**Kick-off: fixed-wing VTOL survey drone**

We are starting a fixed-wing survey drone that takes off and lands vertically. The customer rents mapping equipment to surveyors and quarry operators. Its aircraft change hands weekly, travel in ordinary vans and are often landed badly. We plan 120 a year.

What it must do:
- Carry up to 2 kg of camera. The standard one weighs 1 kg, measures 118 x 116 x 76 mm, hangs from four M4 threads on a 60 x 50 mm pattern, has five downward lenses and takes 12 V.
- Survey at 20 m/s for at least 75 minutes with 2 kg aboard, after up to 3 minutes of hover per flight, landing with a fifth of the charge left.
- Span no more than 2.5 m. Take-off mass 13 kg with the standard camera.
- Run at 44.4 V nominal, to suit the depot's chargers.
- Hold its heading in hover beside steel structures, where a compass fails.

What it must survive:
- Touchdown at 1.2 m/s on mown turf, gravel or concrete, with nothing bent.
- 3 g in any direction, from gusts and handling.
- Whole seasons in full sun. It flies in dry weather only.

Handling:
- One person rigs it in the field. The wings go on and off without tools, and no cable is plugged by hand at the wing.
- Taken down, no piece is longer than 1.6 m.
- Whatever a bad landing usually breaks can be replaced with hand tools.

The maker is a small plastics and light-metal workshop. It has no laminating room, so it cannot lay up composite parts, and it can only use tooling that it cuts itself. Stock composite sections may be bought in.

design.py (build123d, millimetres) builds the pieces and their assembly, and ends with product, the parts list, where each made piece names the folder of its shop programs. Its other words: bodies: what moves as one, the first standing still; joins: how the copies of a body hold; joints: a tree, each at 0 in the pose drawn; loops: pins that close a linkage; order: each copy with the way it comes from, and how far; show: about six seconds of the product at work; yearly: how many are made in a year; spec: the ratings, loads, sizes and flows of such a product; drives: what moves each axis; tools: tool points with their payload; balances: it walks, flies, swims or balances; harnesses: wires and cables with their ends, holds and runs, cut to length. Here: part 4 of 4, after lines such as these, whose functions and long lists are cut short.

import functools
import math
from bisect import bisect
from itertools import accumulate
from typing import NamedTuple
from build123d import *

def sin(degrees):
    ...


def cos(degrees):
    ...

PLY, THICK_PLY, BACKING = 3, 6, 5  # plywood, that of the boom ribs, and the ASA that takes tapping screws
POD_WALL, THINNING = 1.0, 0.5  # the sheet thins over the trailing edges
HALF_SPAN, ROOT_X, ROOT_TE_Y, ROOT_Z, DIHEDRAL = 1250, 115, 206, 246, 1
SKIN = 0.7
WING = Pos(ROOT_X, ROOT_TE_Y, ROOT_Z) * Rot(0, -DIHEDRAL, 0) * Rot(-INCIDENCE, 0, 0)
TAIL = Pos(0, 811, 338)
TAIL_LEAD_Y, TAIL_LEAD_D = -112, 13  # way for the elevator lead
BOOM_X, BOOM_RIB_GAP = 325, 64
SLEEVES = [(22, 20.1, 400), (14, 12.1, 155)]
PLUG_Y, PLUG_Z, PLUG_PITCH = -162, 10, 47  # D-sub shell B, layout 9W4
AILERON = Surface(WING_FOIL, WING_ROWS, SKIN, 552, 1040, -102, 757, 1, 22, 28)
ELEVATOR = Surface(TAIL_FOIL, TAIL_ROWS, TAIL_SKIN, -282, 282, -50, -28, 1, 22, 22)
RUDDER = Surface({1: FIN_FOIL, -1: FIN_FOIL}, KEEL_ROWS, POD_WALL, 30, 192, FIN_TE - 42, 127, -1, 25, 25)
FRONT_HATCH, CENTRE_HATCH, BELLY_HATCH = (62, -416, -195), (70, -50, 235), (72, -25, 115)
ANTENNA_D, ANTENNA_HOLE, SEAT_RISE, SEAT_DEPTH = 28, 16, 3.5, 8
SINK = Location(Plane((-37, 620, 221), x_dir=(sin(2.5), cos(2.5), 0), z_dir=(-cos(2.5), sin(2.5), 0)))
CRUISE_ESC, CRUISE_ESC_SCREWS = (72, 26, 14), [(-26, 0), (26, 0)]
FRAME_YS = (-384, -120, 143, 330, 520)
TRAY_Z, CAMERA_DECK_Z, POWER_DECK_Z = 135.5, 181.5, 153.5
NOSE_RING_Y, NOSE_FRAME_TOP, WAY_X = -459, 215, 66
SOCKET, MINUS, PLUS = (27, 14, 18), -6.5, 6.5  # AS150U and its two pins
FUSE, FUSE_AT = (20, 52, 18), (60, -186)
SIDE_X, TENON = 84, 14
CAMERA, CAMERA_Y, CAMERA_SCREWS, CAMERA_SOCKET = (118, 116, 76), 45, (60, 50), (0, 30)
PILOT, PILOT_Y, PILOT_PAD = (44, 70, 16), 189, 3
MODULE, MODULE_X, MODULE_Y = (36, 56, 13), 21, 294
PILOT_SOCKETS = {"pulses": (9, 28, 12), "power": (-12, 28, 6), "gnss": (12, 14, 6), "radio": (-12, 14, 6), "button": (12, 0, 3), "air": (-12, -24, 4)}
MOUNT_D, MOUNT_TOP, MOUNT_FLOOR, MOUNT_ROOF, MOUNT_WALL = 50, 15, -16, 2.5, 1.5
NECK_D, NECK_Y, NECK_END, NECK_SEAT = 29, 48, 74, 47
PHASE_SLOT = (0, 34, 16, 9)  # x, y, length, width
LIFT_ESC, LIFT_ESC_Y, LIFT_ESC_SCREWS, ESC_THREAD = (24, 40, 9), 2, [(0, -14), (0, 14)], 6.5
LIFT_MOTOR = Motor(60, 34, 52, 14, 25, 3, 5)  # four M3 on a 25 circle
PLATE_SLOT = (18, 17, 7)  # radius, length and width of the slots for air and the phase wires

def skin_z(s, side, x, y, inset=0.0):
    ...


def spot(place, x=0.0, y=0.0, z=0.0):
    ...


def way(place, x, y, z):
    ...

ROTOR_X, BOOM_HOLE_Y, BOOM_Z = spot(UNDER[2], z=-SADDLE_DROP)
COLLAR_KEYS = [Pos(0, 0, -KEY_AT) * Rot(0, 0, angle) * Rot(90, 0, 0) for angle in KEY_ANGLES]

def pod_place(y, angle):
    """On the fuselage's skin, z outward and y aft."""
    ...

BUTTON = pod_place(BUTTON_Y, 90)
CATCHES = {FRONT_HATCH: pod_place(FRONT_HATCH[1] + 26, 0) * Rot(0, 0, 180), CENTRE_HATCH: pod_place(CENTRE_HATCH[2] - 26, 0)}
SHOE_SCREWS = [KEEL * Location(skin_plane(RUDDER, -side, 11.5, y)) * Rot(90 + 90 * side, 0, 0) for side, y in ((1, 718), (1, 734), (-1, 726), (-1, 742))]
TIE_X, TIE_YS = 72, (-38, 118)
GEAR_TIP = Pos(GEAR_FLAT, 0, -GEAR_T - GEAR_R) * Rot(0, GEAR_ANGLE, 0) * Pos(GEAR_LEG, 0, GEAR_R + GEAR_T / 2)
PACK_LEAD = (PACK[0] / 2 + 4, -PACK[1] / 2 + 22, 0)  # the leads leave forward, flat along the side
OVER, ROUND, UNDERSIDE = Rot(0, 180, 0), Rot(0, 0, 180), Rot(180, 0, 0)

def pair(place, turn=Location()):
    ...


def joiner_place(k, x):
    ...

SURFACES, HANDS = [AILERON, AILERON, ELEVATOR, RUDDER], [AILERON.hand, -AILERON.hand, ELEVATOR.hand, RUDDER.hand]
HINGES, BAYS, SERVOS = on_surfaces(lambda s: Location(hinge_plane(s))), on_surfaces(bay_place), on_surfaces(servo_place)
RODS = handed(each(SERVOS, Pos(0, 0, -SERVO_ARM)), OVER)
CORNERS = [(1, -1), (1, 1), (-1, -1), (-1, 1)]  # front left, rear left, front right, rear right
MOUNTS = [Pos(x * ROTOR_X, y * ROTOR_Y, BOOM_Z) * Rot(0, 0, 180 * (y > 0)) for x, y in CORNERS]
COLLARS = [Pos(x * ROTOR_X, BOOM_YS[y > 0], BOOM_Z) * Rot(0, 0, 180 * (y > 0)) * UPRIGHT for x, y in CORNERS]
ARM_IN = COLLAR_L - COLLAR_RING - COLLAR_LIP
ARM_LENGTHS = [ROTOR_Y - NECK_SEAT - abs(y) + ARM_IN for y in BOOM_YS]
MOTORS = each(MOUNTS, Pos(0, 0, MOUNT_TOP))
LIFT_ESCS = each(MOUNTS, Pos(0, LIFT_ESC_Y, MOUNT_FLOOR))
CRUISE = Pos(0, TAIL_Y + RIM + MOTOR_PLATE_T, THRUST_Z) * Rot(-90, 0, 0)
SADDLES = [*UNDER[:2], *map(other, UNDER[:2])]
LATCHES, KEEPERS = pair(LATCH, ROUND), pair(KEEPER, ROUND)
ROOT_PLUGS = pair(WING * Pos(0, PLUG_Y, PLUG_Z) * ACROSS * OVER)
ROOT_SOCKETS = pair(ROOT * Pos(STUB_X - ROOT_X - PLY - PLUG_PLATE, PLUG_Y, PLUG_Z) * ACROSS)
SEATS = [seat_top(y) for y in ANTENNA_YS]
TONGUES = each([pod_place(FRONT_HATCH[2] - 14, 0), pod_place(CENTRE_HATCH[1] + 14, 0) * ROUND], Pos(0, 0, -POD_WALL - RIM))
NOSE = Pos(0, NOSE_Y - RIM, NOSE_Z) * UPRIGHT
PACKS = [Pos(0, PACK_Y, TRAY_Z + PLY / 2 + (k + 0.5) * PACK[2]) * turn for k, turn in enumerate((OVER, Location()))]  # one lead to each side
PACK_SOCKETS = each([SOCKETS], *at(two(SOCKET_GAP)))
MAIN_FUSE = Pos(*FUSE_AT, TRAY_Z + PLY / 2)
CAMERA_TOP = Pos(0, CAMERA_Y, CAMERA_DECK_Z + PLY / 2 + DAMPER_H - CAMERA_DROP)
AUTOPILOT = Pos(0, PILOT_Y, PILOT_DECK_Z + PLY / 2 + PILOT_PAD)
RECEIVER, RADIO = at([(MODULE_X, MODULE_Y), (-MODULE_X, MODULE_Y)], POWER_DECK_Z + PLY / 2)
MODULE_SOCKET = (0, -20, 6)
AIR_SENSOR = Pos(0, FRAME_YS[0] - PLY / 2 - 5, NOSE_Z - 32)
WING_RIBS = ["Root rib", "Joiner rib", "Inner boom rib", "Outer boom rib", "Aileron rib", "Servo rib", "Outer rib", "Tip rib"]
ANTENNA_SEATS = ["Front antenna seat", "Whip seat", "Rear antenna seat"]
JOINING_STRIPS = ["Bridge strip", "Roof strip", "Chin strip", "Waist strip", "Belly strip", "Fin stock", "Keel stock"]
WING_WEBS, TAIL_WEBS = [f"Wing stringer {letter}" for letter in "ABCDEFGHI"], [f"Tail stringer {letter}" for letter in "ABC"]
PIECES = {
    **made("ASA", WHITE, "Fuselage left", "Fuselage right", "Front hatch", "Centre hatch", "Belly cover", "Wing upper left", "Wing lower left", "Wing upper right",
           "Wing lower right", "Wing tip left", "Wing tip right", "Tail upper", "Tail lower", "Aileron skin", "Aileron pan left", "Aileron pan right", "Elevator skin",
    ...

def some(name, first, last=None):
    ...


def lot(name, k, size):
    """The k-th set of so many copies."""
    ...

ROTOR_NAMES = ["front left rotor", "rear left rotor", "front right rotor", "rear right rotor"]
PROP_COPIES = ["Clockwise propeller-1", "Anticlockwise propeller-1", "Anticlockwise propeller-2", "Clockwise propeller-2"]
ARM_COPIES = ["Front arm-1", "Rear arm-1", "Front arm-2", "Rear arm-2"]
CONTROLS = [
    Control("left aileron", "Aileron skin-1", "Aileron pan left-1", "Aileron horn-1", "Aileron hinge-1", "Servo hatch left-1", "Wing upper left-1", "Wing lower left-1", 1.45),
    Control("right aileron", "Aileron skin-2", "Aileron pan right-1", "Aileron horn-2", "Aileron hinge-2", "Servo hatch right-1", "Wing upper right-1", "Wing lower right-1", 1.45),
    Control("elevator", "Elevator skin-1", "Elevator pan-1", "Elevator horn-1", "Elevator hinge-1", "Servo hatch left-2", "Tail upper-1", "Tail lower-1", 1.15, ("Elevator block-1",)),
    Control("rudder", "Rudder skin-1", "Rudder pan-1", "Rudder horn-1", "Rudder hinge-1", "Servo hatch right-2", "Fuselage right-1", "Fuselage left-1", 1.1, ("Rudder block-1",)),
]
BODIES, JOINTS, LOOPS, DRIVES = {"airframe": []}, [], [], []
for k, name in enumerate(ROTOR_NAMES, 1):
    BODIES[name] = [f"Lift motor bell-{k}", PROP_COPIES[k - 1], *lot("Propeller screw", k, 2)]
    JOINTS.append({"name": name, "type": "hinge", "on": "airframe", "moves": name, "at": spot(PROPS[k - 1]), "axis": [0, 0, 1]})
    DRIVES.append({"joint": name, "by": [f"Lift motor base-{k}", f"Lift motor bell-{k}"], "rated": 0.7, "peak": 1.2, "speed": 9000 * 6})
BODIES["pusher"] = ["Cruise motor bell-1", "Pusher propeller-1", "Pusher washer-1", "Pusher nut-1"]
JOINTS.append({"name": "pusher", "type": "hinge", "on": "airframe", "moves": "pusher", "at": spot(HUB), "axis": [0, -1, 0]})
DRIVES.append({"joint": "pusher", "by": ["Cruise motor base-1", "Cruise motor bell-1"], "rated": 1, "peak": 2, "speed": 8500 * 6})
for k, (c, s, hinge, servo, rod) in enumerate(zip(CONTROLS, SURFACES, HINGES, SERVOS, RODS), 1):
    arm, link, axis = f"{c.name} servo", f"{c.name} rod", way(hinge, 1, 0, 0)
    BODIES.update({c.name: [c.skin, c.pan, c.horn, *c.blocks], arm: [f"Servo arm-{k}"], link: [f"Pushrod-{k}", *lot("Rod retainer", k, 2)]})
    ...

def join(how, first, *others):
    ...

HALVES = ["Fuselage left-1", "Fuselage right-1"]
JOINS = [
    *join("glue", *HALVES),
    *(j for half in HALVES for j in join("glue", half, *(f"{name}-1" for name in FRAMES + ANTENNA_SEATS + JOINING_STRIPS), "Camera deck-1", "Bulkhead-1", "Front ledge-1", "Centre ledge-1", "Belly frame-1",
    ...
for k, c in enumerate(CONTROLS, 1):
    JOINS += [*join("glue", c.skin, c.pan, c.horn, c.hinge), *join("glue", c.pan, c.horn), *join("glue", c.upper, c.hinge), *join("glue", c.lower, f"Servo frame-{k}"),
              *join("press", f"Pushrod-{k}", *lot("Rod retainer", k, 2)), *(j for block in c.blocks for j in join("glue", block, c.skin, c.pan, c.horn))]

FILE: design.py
for k, side in enumerate(("left", "right"), 1):
    upper, lower, ribs = f"Wing upper {side}-1", f"Wing lower {side}-1", [f"{rib}-{k}" for rib in WING_RIBS]
    JOINS += [*join("glue", lower, upper, *ribs, f"Spar cap-{k}", f"Aileron spar-{k}", *lot("Hardpoint", k, 2)),
              *join("glue", upper, *ribs, f"Spar cap-{k + 2}", f"Latch backing-{k}", f"Boom fairing-{k}"),
              *join("glue", f"Spar web-{k}", *ribs, f"Spar cap-{k}", f"Spar cap-{k + 2}"), *join("glue", f"Aileron spar-{k}", *ribs[4:]),
              *join("glue", f"Main wing sleeve-{k}", f"Spar web-{k}", *ribs[:4]), *join("glue", f"Rear wing sleeve-{k}", *ribs[:2]), *join("glue", ribs[0], f"Root gasket-{k}", f"Connector plate-{k + 2}"),
              *(j for rib in ribs[2:4] for j in join("glue", rib, *lot("Hardpoint", k, 2))),
              *join("glue", f"Stub rib-{k}", HALVES[k - 1], "Main centre sleeve-1", "Rear centre sleeve-1", f"Connector plate-{k}"),
              *join("glue", HALVES[k - 1], f"Keeper backing-{k}"), *([f"{which} wing sleeve-{k}", f"{which} sleeve plug-{k}", "glue"] for which in ("Main", "Rear")),
              *join("glue", f"Boom-{k}", *lot("Saddle", k, 2), f"Cable sleeve-{k}", f"Boom cuff-{k}"),
              *(j for host in (upper, lower) for j in join("glue", host, f"Wing nose strip {side}-1", *(f"{web}-{k}" for web in WING_WEBS))),
              *join("glue", f"Latch backing-{k}", *ribs[:2]), *join("glue", f"Keeper backing-{k}", f"Side frame-{k}", f"Stub rib-{k}"),
              *join("glue", f"Side frame-{k}", HALVES[k - 1], "Main centre sleeve-1", "Rear centre sleeve-1", "Main frame-1", "Bay frame-1", "Camera deck-1"),
              *join("glue", f"Battery rail-{k}", HALVES[k - 1], "Nose frame-1", "Main frame-1", "Gear block-1", "Battery tray-1")]
# Each collar is bonded to its arm in a jig that holds the pinned mount square to the collar's tapped holes.
for k, arm in enumerate(ARM_COPIES, 1):
    JOINS += [*join("glue", f"Collar-{k}", arm), *join("clamp", f"Motor mount-{k}", arm), *join("press", f"Arm pin-{k}", f"Motor mount-{k}"),
              *join("glue", f"Motor mount-{k}", f"Mount grommet-{k}")]


# ---------------------------------------------------------------- order of assembly

LEFT, RIGHT, AFT, AHEAD, ABOVE, BELOW = (1, 0, 0), (-1, 0, 0), (0, 1, 0), (0, -1, 0), (0, 0, 1), (0, 0, -1)


def put(what, side=None, travel=60, place=Location()):
    step = {"put": [what] if isinstance(what, str) else what}
    return {**step, "from": way(place, *side), "travel": travel} if side else step


def lead(what, *path):
    return {**put(what), "path": path}


def group(name, *steps):
    return {"group": name, "steps": list(steps)}


def control_steps(k):
    c, hinge, bay, rod = CONTROLS[k - 1], HINGES[k - 1], BAYS[k - 1], RODS[k - 1]
    return [group(c.name, put(c.skin), put([c.hinge, *c.blocks], BELOW, 40, hinge), put(c.pan, BELOW, 40, hinge), put(c.horn, BELOW, 40, hinge)), put(f"@{c.name}", AFT, 120, hinge),
            group(f"{c.name} servo", put(c.hatch), put([f"Servo-{k}", f"Servo arm-{k}"], ABOVE, 40, bay), put(lot("Servo screw", k, 2), ABOVE, 30, bay)),
            put(f"@{c.name} servo", BELOW, 130, bay), put(lot("Servo hatch screw", k, 4), BELOW, 130, bay),
            lead(f"Pushrod-{k}", way(rod, 7, 0, 0), way(bay, 0, 0, -130)), lead(lot("Rod retainer", k, 2), way(rod, -4, 0, 0), way(bay, 0, 0, -130))]


def arm_steps(k):
    mount = MOUNTS[k - 1]
    return [group(f"arm {k}", put(f"Motor mount-{k}"), put(f"Mount grommet-{k}", ABOVE),
                  put([f"Lift motor base-{k}", f"Lift motor stator-{k}", f"Lift motor bell-{k}", *lot("Lift motor bearing", k, 2)], ABOVE), put(lot("Lift motor screw", k, 4), BELOW),
                  put(ARM_COPIES[k - 1], AFT, 60, mount), put(f"Arm pin-{k}", LEFT, 60, mount), put(f"Clamp screw-{k}", LEFT, 60, mount), put(f"Collar-{k}", AFT, 60, mount),
                  group(f"controller {k}", put(f"Mount cover-{k}"), put(f"Lift controller-{k}", ABOVE), put(lot("Lift controller screw", k, 2), BELOW)),
                  put(f"@controller {k}", BELOW), put(lot("Cover screw", k, 2), BELOW)),
            put(f"@arm {k}", AHEAD, 80, mount), *(put(copy, ABOVE, 30, COLLARS[k - 1] * key) for copy, key in zip(lot("Key screw", k, 2), COLLAR_KEYS))]


def wing_group(k, side):
    wing, out, saddle = pair(WING)[k - 1], (LEFT, RIGHT)[k - 1], SADDLES[2 * k - 1]
    inward = (-out[0], 0, 0)
    return group(
        f"{side} wing", put(f"Wing lower {side}-1"), put([f"Spar cap-{k}", f"Servo frame-{k}", f"Aileron spar-{k}", *lot("Hardpoint", k, 2)], ABOVE, 60, wing),
        put([f"Spar web-{k}", *(f"{web}-{k}" for web in WING_WEBS)], ABOVE, 60, wing),
        group(f"{side} ribs", put(f"Wing nose strip {side}-1"), put([f"{rib}-{k}" for rib in WING_RIBS[1:-1]], AFT, 60, wing)), put(f"@{side} ribs", ABOVE, 60, wing),
        put(f"Tip rib-{k}", ABOVE, 60, wing), lead(f"Latch backing-{k}", way(wing, 5 * inward[0], 0, 0), way(wing, 0, 0, 60)), put(f"Root rib-{k}", inward, 60, wing),
        lead(f"Connector plate-{k + 2}", way(wing, 10 * out[0], 0, 0), way(wing, 0, 16, 0), way(wing, 0, 0, 60)),
        *(step for which in ("Main", "Rear") for step in (group(f"{which} sleeve {k}", put(f"{which} wing sleeve-{k}"), put(f"{which} sleeve plug-{k}", out, 60)), put(f"@{which} sleeve {k}", inward, 400))),
        put(f"Spar cap-{k + 2}", ABOVE, 60, wing), put(f"Wing upper {side}-1", ABOVE, 60, wing),
        put(f"Wing tip {side}-1", out, 60, wing), put(lot("Tip screw", k, 2), BELOW, 60, saddle), put(f"Boom fairing-{k}", ABOVE), put(f"Root gasket-{k}", inward),
        *control_steps(k),
        group(f"{side} boom", put(f"Boom-{k}"), put(f"Saddle-{2 * k - 1}", AHEAD, 200), put(f"Saddle-{2 * k}", AFT, 200), put([f"Cable sleeve-{k}", f"Boom cuff-{k}"], ABOVE)),
        put(f"@{side} boom", BELOW, 100), put(lot("Saddle screw", k, 4), BELOW, 60, saddle), *arm_steps(2 * k - 1), *arm_steps(2 * k),
        put(f"Root plug-{k}", ABOVE, 30, ROOT_PLUGS[k - 1]), put(lot("Root plug screw", k, 2), ABOVE, 30, ROOT_PLUGS[k - 1]))


def stub_steps(k):
    socket, keeper, out = ROOT_SOCKETS[k - 1], KEEPERS[k - 1], (LEFT, RIGHT)[k - 1]
    return [group(f"stub rib {k}", put(f"Stub rib-{k}"), put(f"Connector plate-{k}", BELOW, 30, socket), put(f"Root socket-{k}", BELOW, 30, socket),
                  put(lot("Root socket screw", k, 2), BELOW, 30, socket)),
            put(f"@stub rib {k}", out), put(f"Latch keeper-{k}", ABOVE, 60, keeper), put(lot("Keeper screw", k, 2), ABOVE, 60, keeper)]


def antenna_steps(k):
    return [group(f"antenna foot {k}", put(f"{ANTENNA_SEATS[k - 1]}-1"), put(f"Antenna socket-{k}", BELOW, 30)), put(f"@antenna foot {k}", ABOVE, 100)]


def latch_steps(k):
    latch = LATCHES[k - 1]
    return [lead(f"Wing latch-{k}", way(latch, -1.5, 0, 0.3), way(latch, 0, 0, 80)), put(lot("Latch screw", k, 2), ABOVE, 80, latch)]


def hatch_steps(k, name, opening):
    catch, tongue = CATCHES[opening], TONGUES[k - 1]
    return [group(name, put(f"{name}-1"), put(f"Hatch tongue-{k}", BELOW), put(f"{name} latch-1", BELOW, 60, catch), put(lot("Hatch latch screw", k, 4), ABOVE, 60, catch)),
            {**lead(f"@{name}", way(tongue, 0, -8, 0.5), (0, 0, 100)), "turn": {"at": spot(tongue, 0, 14, 1), "axis": way(tongue, -1, 0, 0), "angle": 6}}]


ORDER = [
    put("Fuselage left-1"), put(["Front ledge-1", "Centre ledge-1", "Belly frame-1"], RIGHT, 150), put([f"{strip}-1" for strip in JOINING_STRIPS], RIGHT, 150),
    group("core", put("Camera deck-1"), put(some("Side frame", 1, 2), ABOVE), *(put(f"Keeper backing-{k}", LEFT, 40, keeper) for k, keeper in enumerate(KEEPERS, 1)),
          put(some("Damper", 1, 4), ABOVE), put(some("Damper washer", 1, 4), BELOW),
          put(some("Damper screw", 1, 4), BELOW), put("Camera plate-1", ABOVE), put(some("Damper washer", 5, 8), ABOVE), put(some("Damper screw", 5, 8), ABOVE), put("Main frame-1", AHEAD),
          group("gear block", put("Gear block-1"), put(some("Insert", 3, 6), ABOVE)), put("@gear block", AHEAD),
          put(some("Battery rail", 1, 2), AHEAD), put("Battery tray-1", ABOVE, 200), put("Main fuse-1", ABOVE, 200), put("Nose frame-1", AHEAD), put("Airspeed sensor-1", AHEAD),
          put("Socket block-1", ABOVE, 120), put("Pack pad-1", AFT),
          put(some("Battery socket", 1, 2), ABOVE, 120), put(some("Battery socket screw", 1, 4), ABOVE, 120), put("Bay frame-1", AFT), put("Power deck-1", AFT),
          put(some("Low standoff", 1, 4), ABOVE, 160), put(some("Standoff screw", 1, 4), BELOW), put("Rear frame-1", AFT)),
    put("@core", RIGHT, 150), put(["Nose ring-1", "Tail frame-1", "Bulkhead-1", "Fin post-1", "Servo frame-4"], RIGHT, 180), put(some("Keel rib", 1, 2), RIGHT, 150),
    group("fin cap", put("Fin cap-1"), put(some("Insert", 1, 2), ABOVE)), put("@fin cap", RIGHT, 150),
    put("Fuselage right-1", RIGHT, 150), put("Nose bush-1", AHEAD), put("Sink seat-1", RIGHT, 100), put("Tail pad-1", ABOVE),
    put("Keel shoe-1", BELOW), *(put(f"Shoe screw-{k}", ABOVE, 60, place) for k, place in enumerate(SHOE_SCREWS, 1)),
    *stub_steps(1), *stub_steps(2), put(["Main centre sleeve-1", "Rear centre sleeve-1"], LEFT, 260), *control_steps(4),
    group("gear", put("Gear bow-1"), *(put(f"Gear foot-{k}", LEFT, 40, place) for k, place in enumerate(pair(GEAR_TIP, ROUND), 1))),
    put("Gear saddle-1", BELOW, 120), put("@gear", BELOW, 120), put(some("Gear screw", 1, 4), BELOW, 130),
    group("cruise motor", put("Motor plate-1"), put("Plate grommet-1", AFT),
          put(["Cruise motor base-1", "Cruise motor stator-1", "Cruise motor bell-1", *some("Cruise motor bearing", 1, 2)], AFT),
          put(some("Cruise motor screw", 1, 4), AHEAD)),
    put("@cruise motor", AFT), put(some("Motor plate screw", 1, 4), AFT, 100), put("Pitot-1", AHEAD), put("Arming button-1", ABOVE, 100, BUTTON),
    group("cruise controller", put("Heat sink-1"), put("Cruise controller-1", BELOW, 30, SINK), put(some("Cruise controller screw", 1, 2), ABOVE, 30, SINK)),
    put("@cruise controller", ABOVE, 140, SINK), put(some("Heat sink screw", 1, 2), ABOVE, 140, SINK),
    *antenna_steps(1), *antenna_steps(2), *antenna_steps(3),
    lead(["Satellite receiver-1", "Radio-1"], (0, 0, 15), (0, -110, 0), (0, 0, 200)),
    lead("Power board-1", (0, 0, 50), (0, -35, 0), (0, 0, 150)), put(some("High standoff", 1, 4), ABOVE, 200),
    group("autopilot", put("Pilot deck-1"), put("Pilot pad-1", ABOVE), put("Autopilot-1", ABOVE)), put("@autopilot", ABOVE, 150), put(some("Standoff screw", 5, 8), ABOVE, 150),
    group("camera", put("Camera-1"), put("Camera seal-1", BELOW), put(some("Camera spacer", 1, 4), ABOVE)),
    put("@camera", BELOW, 220), put(some("Camera screw", 1, 4), ABOVE, 160), put("Belly cover-1", BELOW, 130), put(some("Belly screw", 1, 4), BELOW, 130),
    put(["Main joiner-1", "Rear joiner-1"], LEFT, 700), wing_group(1, "left"), put("@left wing", LEFT, 400), wing_group(2, "right"), put("@right wing", RIGHT, 400),
    *latch_steps(1), *latch_steps(2),
    group("tailplane", put("Tail lower-1"), put(["Elevator spar-1", "Servo frame-3"], ABOVE), put([copy for web in TAIL_WEBS for copy in some(web, 1, 2)], ABOVE),
          group("tail ribs", put("Tail block-1"), put(some("Tail bush", 1, 2), ABOVE), put("Tail spar-1", LEFT, 260),
                *(put(f"{rib} tail rib-{k}", side, 260) for rib in ("Inner", "Outer") for k, side in ((1, LEFT), (2, RIGHT))),
                put(["Tail nose strip left-1", "Tail nose strip right-1"], AHEAD), put(some("Tail end rib", 1, 2), AFT)),
          put("@tail ribs", ABOVE), put("Tail upper-1", ABOVE), *control_steps(3)),
    put("@tailplane", ABOVE), put(some("Tail screw", 1, 2), ABOVE),
    lead("Battery-1", (0, 0, 85), (0, -50, 0), (0, 0, 200)), lead("Battery-2", (0, 0, 20), (0, -50, 0), (0, 0, 200)), {"put": some("Strap", 1, 2), "in_place": "tied"},
    *hatch_steps(1, "Front hatch", FRONT_HATCH), *hatch_steps(2, "Centre hatch", CENTRE_HATCH),
    put("Whip washer-1", ABOVE), put(["Whip antenna-1", *some("Stub antenna", 1, 2)], ABOVE, 120), put(PROP_COPIES, ABOVE, 200), put(some("Propeller screw", 1, 8), ABOVE, 200),
    put("Pusher propeller-1", AFT), put("Pusher washer-1", AFT), put("Pusher nut-1", AFT),
]


# ---------------------------------------------------------------- wiring
# Rails: two 6S packs in series give 44.4 V through 16 mm2 and the 100 A main fuse: 59 A in the hover, 65 A with 2 kg aboard (73 A on spent packs), 11 A on the wing.
# For seconds the controllers pass 28 A each (lift) and 35 A (pusher) at most, and the autopilot holds their sum to 110 A.
# Each drive has a fuse of its own on the power board, smaller than what its silicone wire and its plugs carry: 25 A on AWG14 (lift), 30 A on AWG12 (pusher).
# Behind a 5 A fuse the board makes 12 V (camera), 5 V (autopilot) and twice 6 V at 5 A (ailerons; elevator and rudder), with a 2 A fuse for each servo.
# Lift motors: a controller in each mount, fed and pulsed by the wing feed, the root connector, the wing harness and the arm's plug. The wing harness also reaches the aileron servo.
# Pusher: the controller on the heat sink, by the cruise feed. Elevator and rudder servos: the tail harness. Camera: the camera lead.
# The autopilot supplies receiver, radio and airspeed sensor, and gives no pulses until the arming button is pressed.

VOLTS, LIFT_AMPS, CRUISE_AMPS, PACK_AMPS = 44.4, 16, 24, 73
PACK_WIRE = "16 mm2"  # the whole loop that the main fuse guards; the other wires go by AWG number
LIFT_PHASE_AMPS = 19
AUX_AMPS = {"+6V": 0.6, "+5V": 1.6, "+12V": 1.25}  # one servo, the autopilot with its modules, the camera
PHASES, SERIAL = ["U", "V", "W"], ["+5V", "TX>RX", "RX>TX", "CTS>RTS", "RTS>CTS", "GND"]
ARM_PLUGS = ["J2", "J13", "J3", "J14"]
BOARD_PLUGS = {
    "J1": ["BAT+", "GND"], **{plug: ["GND", f"ARM{n}+"] for n, plug in enumerate(ARM_PLUGS, 1)}, "J4": ["GND", "CRUISE+"],
    "J5": ["GND", "SERVO1+", "AILERON1", "LIFT1", "LIFT2"], "J6": ["GND", "SERVO2+", "AILERON2", "LIFT3", "LIFT4"],
    "J7": ["GND", "SERVO3+", "ELEVATOR"], "J8": ["GND", "SERVO4+", "RUDDER"],  # pins 1 to 3 of J5 to J8 run on to JR servo plugs: minus, plus, pulse
    "J9": ["THROTTLE", "GND"],
    "J10": ["AILERON2", "LIFT3", "LIFT4", "TRIGGER", "EVENT", "THROTTLE", "LIFT2", "LIFT1", "AILERON1", "RUDDER", "ELEVATOR", "GND"],
    "J11": ["+5V", "+5V", "CURRENT", "VOLTAGE", "GND", "GND"],  # Pixhawk power port
    "J12": ["+12V", "GND", "TRIGGER", "EVENT"],
}


def end(on, by, place, point, out, row=LEFT, **more):
    return {"on": on, "by": by, "at": spot(place, *point), "out": way(place, *out), "row": way(place, *row), **more}


def on_board(reference):
    return {"board": "Power board-1", "ref": reference, "out": ABOVE}


def on_pilot(socket):
    return end("Autopilot-1", f"JST GH {PILOT_SOCKETS[socket][2]}", AUTOPILOT, (*PILOT_SOCKETS[socket][:2], PILOT[2]), ABOVE, keyed="label")


def on_servo(k):
    return end(f"Servo-{k}", "lead", SERVOS[k - 1], (-39 * HANDS[k - 1], -7.5, 1.5), (-HANDS[k - 1], 0, 0), AFT, pitch=1.3)


def tie(on, point, along=AFT):
    return {"tie": on, "at": point, "along": along}


def taped(y, angle, off):
    """Taped to the inside of the fuselage."""
    place = pod_place(y, angle)
    return {"by": "tape", "on": HALVES[angle < 0], "at": spot(place, z=-POD_WALL - off), "along": way(place, *AFT)}


def wire(net, a, b, size, amps=0.02):
    colour = "black" if net in ("GND", *PHASES) else "red" if "+" in net else "white"
    gauge = size if size == PACK_WIRE else f"AWG{size}"
    return [net, a, b, f"{gauge} silicone {colour}", amps]


def wires(nets, a, b, size, amps=0.02, first=1):
    """Pin to pin; the supply wires carry amps."""
    return [wire(net, f"{a}.{k + 1}", f"{b}.{k + first}", size, amps if size == PACK_WIRE or size < 20 or net == "GND" or "+" in net else 0.02) for k, net in enumerate(nets)]


def harness(name, after, ends, runs, holds=None, **conductors):
    return {"name": name, "after": after, "ends": ends, "holds": holds or {}, "runs": runs, **conductors}


def jumper(name, after, a, b, run, nets, size, amps=0.02, holds=None):
    return harness(name, after, {"a": a, "b": b}, [["a", *run, "b"]], holds, wires=wires(nets, "a", "b", size, amps))


def cups(on, place):
    """The solder cups behind a root connector: five signals between two pairs of power contacts."""
    pins = {"A1": (-15.8, 0), "A2": (-8.9, 0), "A3": (8.9, 0), "A4": (15.8, 0), "1": (-1.4, 1.4), "2": (1.4, 1.4), "3": (-2.8, -1.4), "4": (0, -1.4), "5": (2.8, -1.4)}
    flip = 1 if way(place, *LEFT).Y > 0 else -1
    return end(on, "solder", place, (0, 0, -5), BELOW, pins={pin: spot(place, flip * x, y, -5) for pin, (x, y) in pins.items()})


def pack_cup(k, pole):
    return end(f"Battery socket-{k}", "solder", PACK_SOCKETS[k - 1], (pole, 0, -SOCKET[2]), BELOW)


def on_fuse(side):
    return end("Main fuse-1", "ferrule", MAIN_FUSE, (0, side[1] * FUSE[1] / 2, 12), side)


def inline(plug, out, mate):
    return {**plug, "out": out, "mates": mate}


def coiled(a, b, radius, turns):
    """Slack that is stowed as a loose coil between two points at one height."""
    a, b = Vector(a), Vector(b)
    across = (b - a).cross(Vector(ABOVE)).normalized()
    return [a + (b - a) * (k / (4 * turns)) + (across * sin(90 * k) - Vector(ABOVE) * cos(90 * k)) * radius for k in range(4 * turns + 1)]


def aileron_plug(k, side, s):
    return {"on": f"Wing lower {side}-1", "by": "Dupont 3", "at": spot(pair(WING)[k - 1], s * 664, PLUG_Y, 1), "row": AFT}


def aileron_lead(k, side, s):
    return jumper(f"{side} aileron lead", f"@{side} aileron servo", on_servo(k), inline(aileron_plug(k, side, s), (s, 0, 0), f"{side} wing.servo"), [48],
                  BOARD_PLUGS[f"J{4 + k}"][:3], 26, AUX_AMPS["+6V"])


def on_sleeve(k, x, off):
    """Taped under one of the centre sleeves."""
    return {"by": "tape", "on": ("Main centre sleeve-1", "Rear centre sleeve-1")[k], "at": spot(joiner_place(k, x)) - (0, 0, SLEEVES[k][0] / 2 + off), "along": AFT}


def braided(*via):
    return {"via": list(via), "cover": "braid"}


def arm_wires(n, a, b, pins):
    """Minus and plus of one lift controller."""
    return [wire(net, f"{a}.{k}", f"{b}.{pin}", 14, LIFT_AMPS) for k, (net, pin) in enumerate(zip(BOARD_PLUGS[ARM_PLUGS[n - 1]], pins), 1)]


def wing_arms(k):
    """A wing's two lift controllers, with their power contacts and their pulse contact in the root connector."""
    return [("front", 2 * k - 1, ("A1", "A2"), 4), ("rear", 2 * k, ("A4", "A3"), 5)]


def wing_feed(k, side, s):
    """Soldered to the root socket on the bench, and plugged into the board later."""
    signals, later = f"J{4 + k}", {"after": LATER["after"]}
    ends = {name: on_board(ARM_PLUGS[n - 1]) | LATER for name, n, _, _ in wing_arms(k)} | {"signals": on_board(signals) | LATER, "root": cups(f"Root socket-{k}", ROOT_SOCKETS[k - 1])}
    holds = {"wall": {"by": "tape", "on": f"Side frame-{k}", "at": (s * (SIDE_X - 7), 133, 243), "along": AFT} | later, "tube": on_sleeve(1, s * 64, 5.5) | later}
    runs = [["front", (100, 90)[k - 1], "wall"], ["rear", (125, 110)[k - 1], (s * 62, (200, 186)[k - 1], 232), "wall"],
            braided("signals", 160, (s * 62, 234, 205), (s * 68, 205, 240), "wall"), ["wall", 47, "tube", 70, "root"]]
    return harness(f"{side} wing feed", f"Root socket screw-{2 * k}", ends, runs, holds,
                   wires=[*(w for name, n, pins, _ in wing_arms(k) for w in arm_wires(n, name, "root", pins)), *wires(BOARD_PLUGS[signals], "signals", "root", 24, AUX_AMPS["+6V"])])


def arm_plug(n, on, out, mate):
    """Inside the collar; with the arm drawn out of the boom, the slack on both sides lets two hands part it."""
    return end(on, "MR60", COLLARS[n - 1], (0, 0, -ARM_IN), out, mates=mate)


def arm_lead(n, side, name):
    ends = {"plug": arm_plug(n, f"Collar-{n}", ABOVE, f"{side} wing.{name}"),
            "controller": end(f"Lift controller-{n}", "solder", LIFT_ESCS[n - 1], (0, LIFT_ESC[1] / 2, 5), AFT, pitch=4)}
    return harness(f"arm lead {n}", f"Collar-{n}", ends, [["plug", ARM_LENGTHS[1 - n % 2] + 40, spot(MOUNTS[n - 1], 0, NECK_END, -6), spot(MOUNTS[n - 1], 0, NECK_SEAT, -6), "controller"]],
                   wires=[*arm_wires(n, "plug", "controller", (1, 3)), wire(f"LIFT{n}", "plug.3", "controller.2", 26)])

def wing_harness(k, side, s):
    wing, nets = pair(WING)[k - 1], BOARD_PLUGS[f"J{4 + k}"]
    ends = {"root": cups(f"Root plug-{k}", ROOT_PLUGS[k - 1]), "servo": inline(aileron_plug(k, side, s), (-s, 0, 0), f"{side} aileron lead.b")}
    leads = wires(nets[:3], "root", "servo", 26, AUX_AMPS["+6V"])
    tails = []
    for name, n, pins, pulse in wing_arms(k):
        ends[name] = arm_plug(n, f"Boom-{k}", BELOW, f"arm lead {n}.plug") | {"fitted_in_place": True}
        leads += [*arm_wires(n, name, "root", pins), wire(f"LIFT{n}", f"root.{pulse}", f"{name}.3", 26)]
        tails.append(["boom", 198, *coiled(*((s * ROTOR_X, BOOM_HOLE_Y + CORNERS[n - 1][1] * y, BOOM_Z) for y in (22, 122)), 9, 2), name])

    def glued(x, off):
        return {"by": "glue", "on": f"Wing lower {side}-1", "at": spot(wing, s * x, PLUG_Y, skin_z(AILERON, -1, x, PLUG_Y, SKIN) + off), "along": way(wing, *LEFT)}
    holds = {"first": glued(120, 6), "second": glued(220, 6), "third": glued(435, 1.6), "fourth": glued(520, 1.6),
             "fork": {"at": spot(wing, s * (BOOM_X - 22), PLUG_Y, 11), "along": way(wing, *LEFT)}, "boom": {"at": (s * ROTOR_X, BOOM_HOLE_Y, BOOM_Z + 16.5), "along": BELOW}}
    root_slack, servo_slack = (coiled(*(spot(wing, s * x, PLUG_Y, 8) for x in xs), 8, 2) for xs in ((28, 108), (565, 635)))
    runs = [["root", 148, *root_slack, "first", 103, "second", 86, "fork", 32, "boom"], *tails, ["fork", 136, "third", 87, "fourth", 180, *servo_slack, "servo"]]
    return harness(f"{side} wing", f"Spar cap-{k + 2}", ends, runs, holds, wires=leads)


def coax(name, k, module, place, x, run, holds=None):
    ends = {"a": end(f"Antenna socket-{k}", "lead", SEATS[k - 1], (0, 0, -SEAT_DEPTH - 8), BELOW), "b": end(module, "U.FL", place, (x, -4, MODULE[2]), ABOVE, exit=AFT, keyed="label")}
    return harness(name, "Radio-1", ends, [["a", *run, "b"]], holds, cables=[{"kind": "coax RG178", "d": 1.8, "from": "a", "to": "b"}])


def hose(name, side):
    ends = {"a": end("Pitot-1", "fitting", NOSE, (2.4 * side, 0, -29), BELOW), "b": end("Airspeed sensor-1", "fitting", AIR_SENSOR, (3.5 * side, -10, 16), AHEAD)}
    return harness(name, "Pitot-1", ends, [["a", 52, "b"]], cables=[{"kind": "silicone hose", "d": 3.5, "from": "a", "to": "b"}])


def deck_ties(side, off):
    return {name: tie("Camera deck-1", (side * TIE_X, y, CAMERA_DECK_Z + PLY / 2 + off)) for name, y in zip(("front", "rear"), TIE_YS)}


# The servo leads end in plugs, each pair taped shut, with slack enough to draw them out through the fin top and the servo bays
FIN_PLUG = {"on": HALVES[0], "by": "Dupont 3", "at": spot(TAIL, 0, TAIL_LEAD_Y - 10, -52), "row": AFT}
KEEL_PLUG = {**FIN_PLUG, "at": (8, 666, 199), "row": LEFT}
FEED_PLUG = {"on": "Camera deck-1", "by": "AS150", "at": (TIE_X, sum(TIE_YS) / 2, CAMERA_DECK_Z + 14.5), "row": ABOVE}
LATER = {"keyed": "label", "after": "Power board-1"}
HARNESSES = [
    *(jumper(f"battery lead {k}", "Strap-2", end(f"Battery-{k}", "lead", PACKS[k - 1], PACK_LEAD, AHEAD, ABOVE, pitch=8),
             end(f"Battery socket-{k}", "AS150", PACK_SOCKETS[k - 1], (0, 0, 2.5), ABOVE, keyed="either pack fits either socket"), run, nets, PACK_WIRE, PACK_AMPS)
      for k, nets, run in ((1, ["GND", "MIDDLE"], [178, (-64, -358, 188), (-70, -364, 240), (-46, -367, 271)]), (2, ["MIDDLE", "PACK+"], [140, (62, -372, 232), (68, -378, 254), (44, -372, 271)]))),
    jumper("series link", "Socket block-1", pack_cup(1, PLUS), pack_cup(2, MINUS), [60], ["MIDDLE"], PACK_WIRE, PACK_AMPS),
    harness("main feed", "@core", {"minus": pack_cup(1, MINUS), "plus": pack_cup(2, PLUS), "in": on_fuse(AHEAD), "fused": on_fuse(AFT), "plug": inline(FEED_PLUG, AHEAD, "board pigtail.a")},
            [["minus", 170, (0, -372, 160), (50, -364, 160), "nose", 47, "bay", 175, (62, -186, 166), "frame", 92, (58, -80, 178), "front", 51, "plug"],
             ["plus", 105, (48, -366, 172), "nose"], ["bay", 70, "in"], ["fused", 43, "frame"]],
            {"nose": taped(-320, 120, 8.5), "bay": taped(-274, 122, 8.5), "frame": {"at": (58, FRAME_YS[1] + 6, 156), "along": AFT}, "front": deck_ties(1, 7.5)["front"]},
            wires=[wire("GND", "minus.1", "plug.2", PACK_WIRE, PACK_AMPS), wire("PACK+", "plus.1", "in.1", PACK_WIRE, PACK_AMPS), wire("BAT+", "fused.1", "plug.1", PACK_WIRE, PACK_AMPS)]),
    jumper("board pigtail", "Power board-1", inline(FEED_PLUG, AFT, "main feed.plug"), on_board("J1"), [66, "rear", 85, (68, 160, 203)], BOARD_PLUGS["J1"], PACK_WIRE, PACK_AMPS,
           {"rear": {"by": "tape", "on": "Side frame-1", "at": (SIDE_X - 9.5, FRAME_YS[2] - 10, 204), "along": AFT}}),
    *(make(k, side, s) for k, side, s in ((1, "left", 1), (2, "right", -1)) for make in (wing_feed, wing_harness, aileron_lead)),
    *(arm_lead(n, side, name) for k, side in ((1, "left"), (2, "right")) for name, n, _, _ in wing_arms(k)),
    *(jumper(f"lift phases {k}", f"Lift motor screw-{4 * k}", end(f"Lift motor base-{k}", "lead", MOTORS[k - 1], (0, LIFT_MOTOR.bell / 2 - 5, 3), AFT, pitch=3.2),
             end(f"Lift controller-{k}", "solder", mount, (0, -12, MOUNT_FLOOR + LIFT_ESC[2]), ABOVE, pitch=5),
             [80, spot(mount, *PHASE_SLOT[:2], 11), spot(mount, 0, 14, 3)], PHASES, 16, LIFT_PHASE_AMPS) for k, mount in enumerate(MOUNTS, 1)),
    harness("cruise feed", "Power board-1", {"power": on_board("J4") | {"keyed": "label"}, "signals": on_board("J9"),
                                             "controller": end("Cruise controller-1", "lead", SINK, (-CRUISE_ESC[0] / 2, 0, -11), RIGHT, AFT, pitch=4.8)},
            [["power", 118, (-60, 232, 224), "front", 130, "middle", 80, "rear", 125, (-20, FRAME_YS[4], 214), "controller"], ["signals", 105, (-34, 256, 205), "front"]],
            {"front": taped(295, -75, 5), "middle": taped(395, -85, 5), "rear": taped(470, -85, 5)},
            wires=[wire("GND", "power.1", "controller.1", 12, CRUISE_AMPS), wire("CRUISE+", "power.2", "controller.4", 12, CRUISE_AMPS), *wires(BOARD_PLUGS["J9"], "signals", "controller", 26, first=2)]),
    jumper("cruise phases", "@cruise motor", end("Cruise motor stator-1", "lead", CRUISE, (-PLATE_SLOT[0], 0, 9.5), BELOW, AFT, pitch=4.7),
           end("Cruise controller-1", "solder", SINK, (CRUISE_ESC[0] / 2, 0, -11), LEFT, AFT, pitch=5), [175], PHASES, 12, CRUISE_AMPS),
    harness("tail", "Keel rib-2", {"elevator": on_board("J7") | LATER, "rudder": on_board("J8") | LATER, "servo": inline(KEEL_PLUG, AHEAD, "rudder lead.b"),
                                      "fin": inline(FIN_PLUG, BELOW, "elevator lead.b")},
            [["elevator", 90, (34, 258, 192), "front", 130, "middle", 100, "boom", 145, (24, FRAME_YS[4], 208), "rear", 105, "fin"], ["rudder", 80, "front"], ["rear", 115, "servo"]],
            {"front": taped(300, 108, 2), "middle": taped(395, 95, 2), "boom": taped(490, 95, 2), "rear": taped(620, 90, 2)},
            wires=[*wires(BOARD_PLUGS["J7"], "elevator", "fin", 26, AUX_AMPS["+6V"]), *wires(BOARD_PLUGS["J8"], "rudder", "servo", 26, AUX_AMPS["+6V"])]),
    jumper("elevator lead", "@tailplane", on_servo(3), inline(FIN_PLUG, ABOVE, "tail.fin"),
           [150, *(spot(TAIL, x, y, -2) for x, y in ((-77, -110), (-66, -126), (-30, -126))), spot(TAIL, 0, TAIL_LEAD_Y, -8)], BOARD_PLUGS["J7"], 26, AUX_AMPS["+6V"]),
    jumper("rudder lead", "@rudder servo", on_servo(4), inline(KEEL_PLUG, AFT, "tail.servo"), [62], BOARD_PLUGS["J8"], 26, AUX_AMPS["+6V"]),
    jumper("pulses", "Power board-1", on_pilot("pulses") | {"after": "@autopilot"}, on_board("J10"), [95, (8, 238, 232)], BOARD_PLUGS["J10"], 28),
    jumper("autopilot supply", "Power board-1", on_pilot("power") | {"after": "@autopilot"}, on_board("J11"), [90, (-11, 238, 232)], BOARD_PLUGS["J11"], 26, AUX_AMPS["+5V"] / 2),
    *(jumper(f"{socket} lead", "@autopilot", on_pilot(socket), end(module, "JST GH 6", place, (*MODULE_SOCKET[:2], MODULE[2]), ABOVE, keyed="label", after="Radio-1"),
             [130, (s * 24, 222, 243), (s * 18, 262, 215)], SERIAL, 28, amps)
      for socket, module, place, s, amps in (("gnss", "Satellite receiver-1", RECEIVER, 1, 0.2), ("radio", "Radio-1", RADIO, -1, 0.8))),
    jumper("arming lead", "@autopilot", on_pilot("button"), end("Arming button-1", "lead", BUTTON, (0, 0, -12), BELOW, pitch=1.2), [130, (34, 225, 246)], ["+3V3", "LAMP", "ARM"], 28),
    jumper("airspeed lead", "@autopilot", on_pilot("air"), end("Airspeed sensor-1", "JST GH 4", AIR_SENSOR, (0, 0, 24), ABOVE),
           [120, (-50, 142, 214), "rear", 160, "front", 155, (-WAY_X, FRAME_YS[1], 210), "frame", 90, "bay", 90, "nose", 140, (-42, FRAME_YS[0], 189), (-20, -394, 208)], ["+5V", "SCL", "SDA", "GND"], 28,
           holds=deck_ties(-1, 1.5) | {name: taped(y, -95, 1.5) for name, y in (("frame", -160), ("bay", -245), ("nose", -330))}),
    jumper("camera lead", "Power board-1", on_board("J12"), end("Camera-1", "JST PH 4", CAMERA_TOP, CAMERA_SOCKET, ABOVE, after="Camera screw-4"),
           [105, (-62, 246, 190), "wall", 175, (-72, 148, 208), (-30, 105, 221)], BOARD_PLUGS["J12"], 24, AUX_AMPS["+12V"], {"wall": taped(195, -92, 2)}),
    coax("front antenna lead", 1, "Satellite receiver-1", RECEIVER, 9, [165, "main", 110, "rear", 300, (28, 200, 255), (40, 300, 215), (32, 316, 185)],
         {"main": on_sleeve(0, 28, 1.2), "rear": on_sleeve(1, 28, 1.2)}),
    coax("whip lead", 2, "Radio-1", RADIO, 0, [120, (-16, 314, 188)]),
    coax("rear antenna lead", 3, "Satellite receiver-1", RECEIVER, -9, [135, (8, 345, 190)]),
    hose("pitot hose", 1), hose("static hose", -1),
]


def rotors(turns):
    return {name: 360 * turns * x * y for name, (x, y) in zip(ROTOR_NAMES, CORNERS)}


def stick(roll, pitch, yaw):
    aileron = lambda k: k * (AILERON.up if k > 0 else AILERON.down)
    return {"left aileron": aileron(roll), "right aileron": aileron(-roll), "elevator": pitch * ELEVATOR.up, "rudder": yaw * RUDDER.up}


product = {
    "name": "Fixed-wing VTOL survey drone",
    "yearly": 120,
    "pieces": PIECES,
    "bodies": BODIES,
    "joins": JOINS,
    "joints": JOINTS,
    "loops": LOOPS,
    "drives": DRIVES,
    "tools": [{"on": "Camera plate-1", "at": spot(CAMERA_TOP, z=-CAMERA[2] / 2), "payload_kg": 2}],
    "balances": True,
    "harnesses": HARNESSES,
    "order": ORDER,
    "show": [
        {"move": rotors(4), "seconds": 1.5, "steady": True},
        {"move": {**rotors(6), "pusher": 720, **stick(0, -0.5, 0)}, "seconds": 1, "steady": True},
        {"move": {"pusher": 1800, **stick(1, 1, 1)}, "seconds": 1, "steady": True},
        {"move": {"pusher": 2880, **stick(-1, -1, -1)}, "seconds": 1.2, "steady": True},
        {"move": {**rotors(8), "pusher": 3240, **stick(0, 0, 0)}, "seconds": 0.8, "steady": True},
        {"move": rotors(11), "seconds": 1, "steady": True},
    ],
    "spec": {"size": [2 * HALF_SPAN, None, None], "grams": 13000, "volts": 44.4},
}
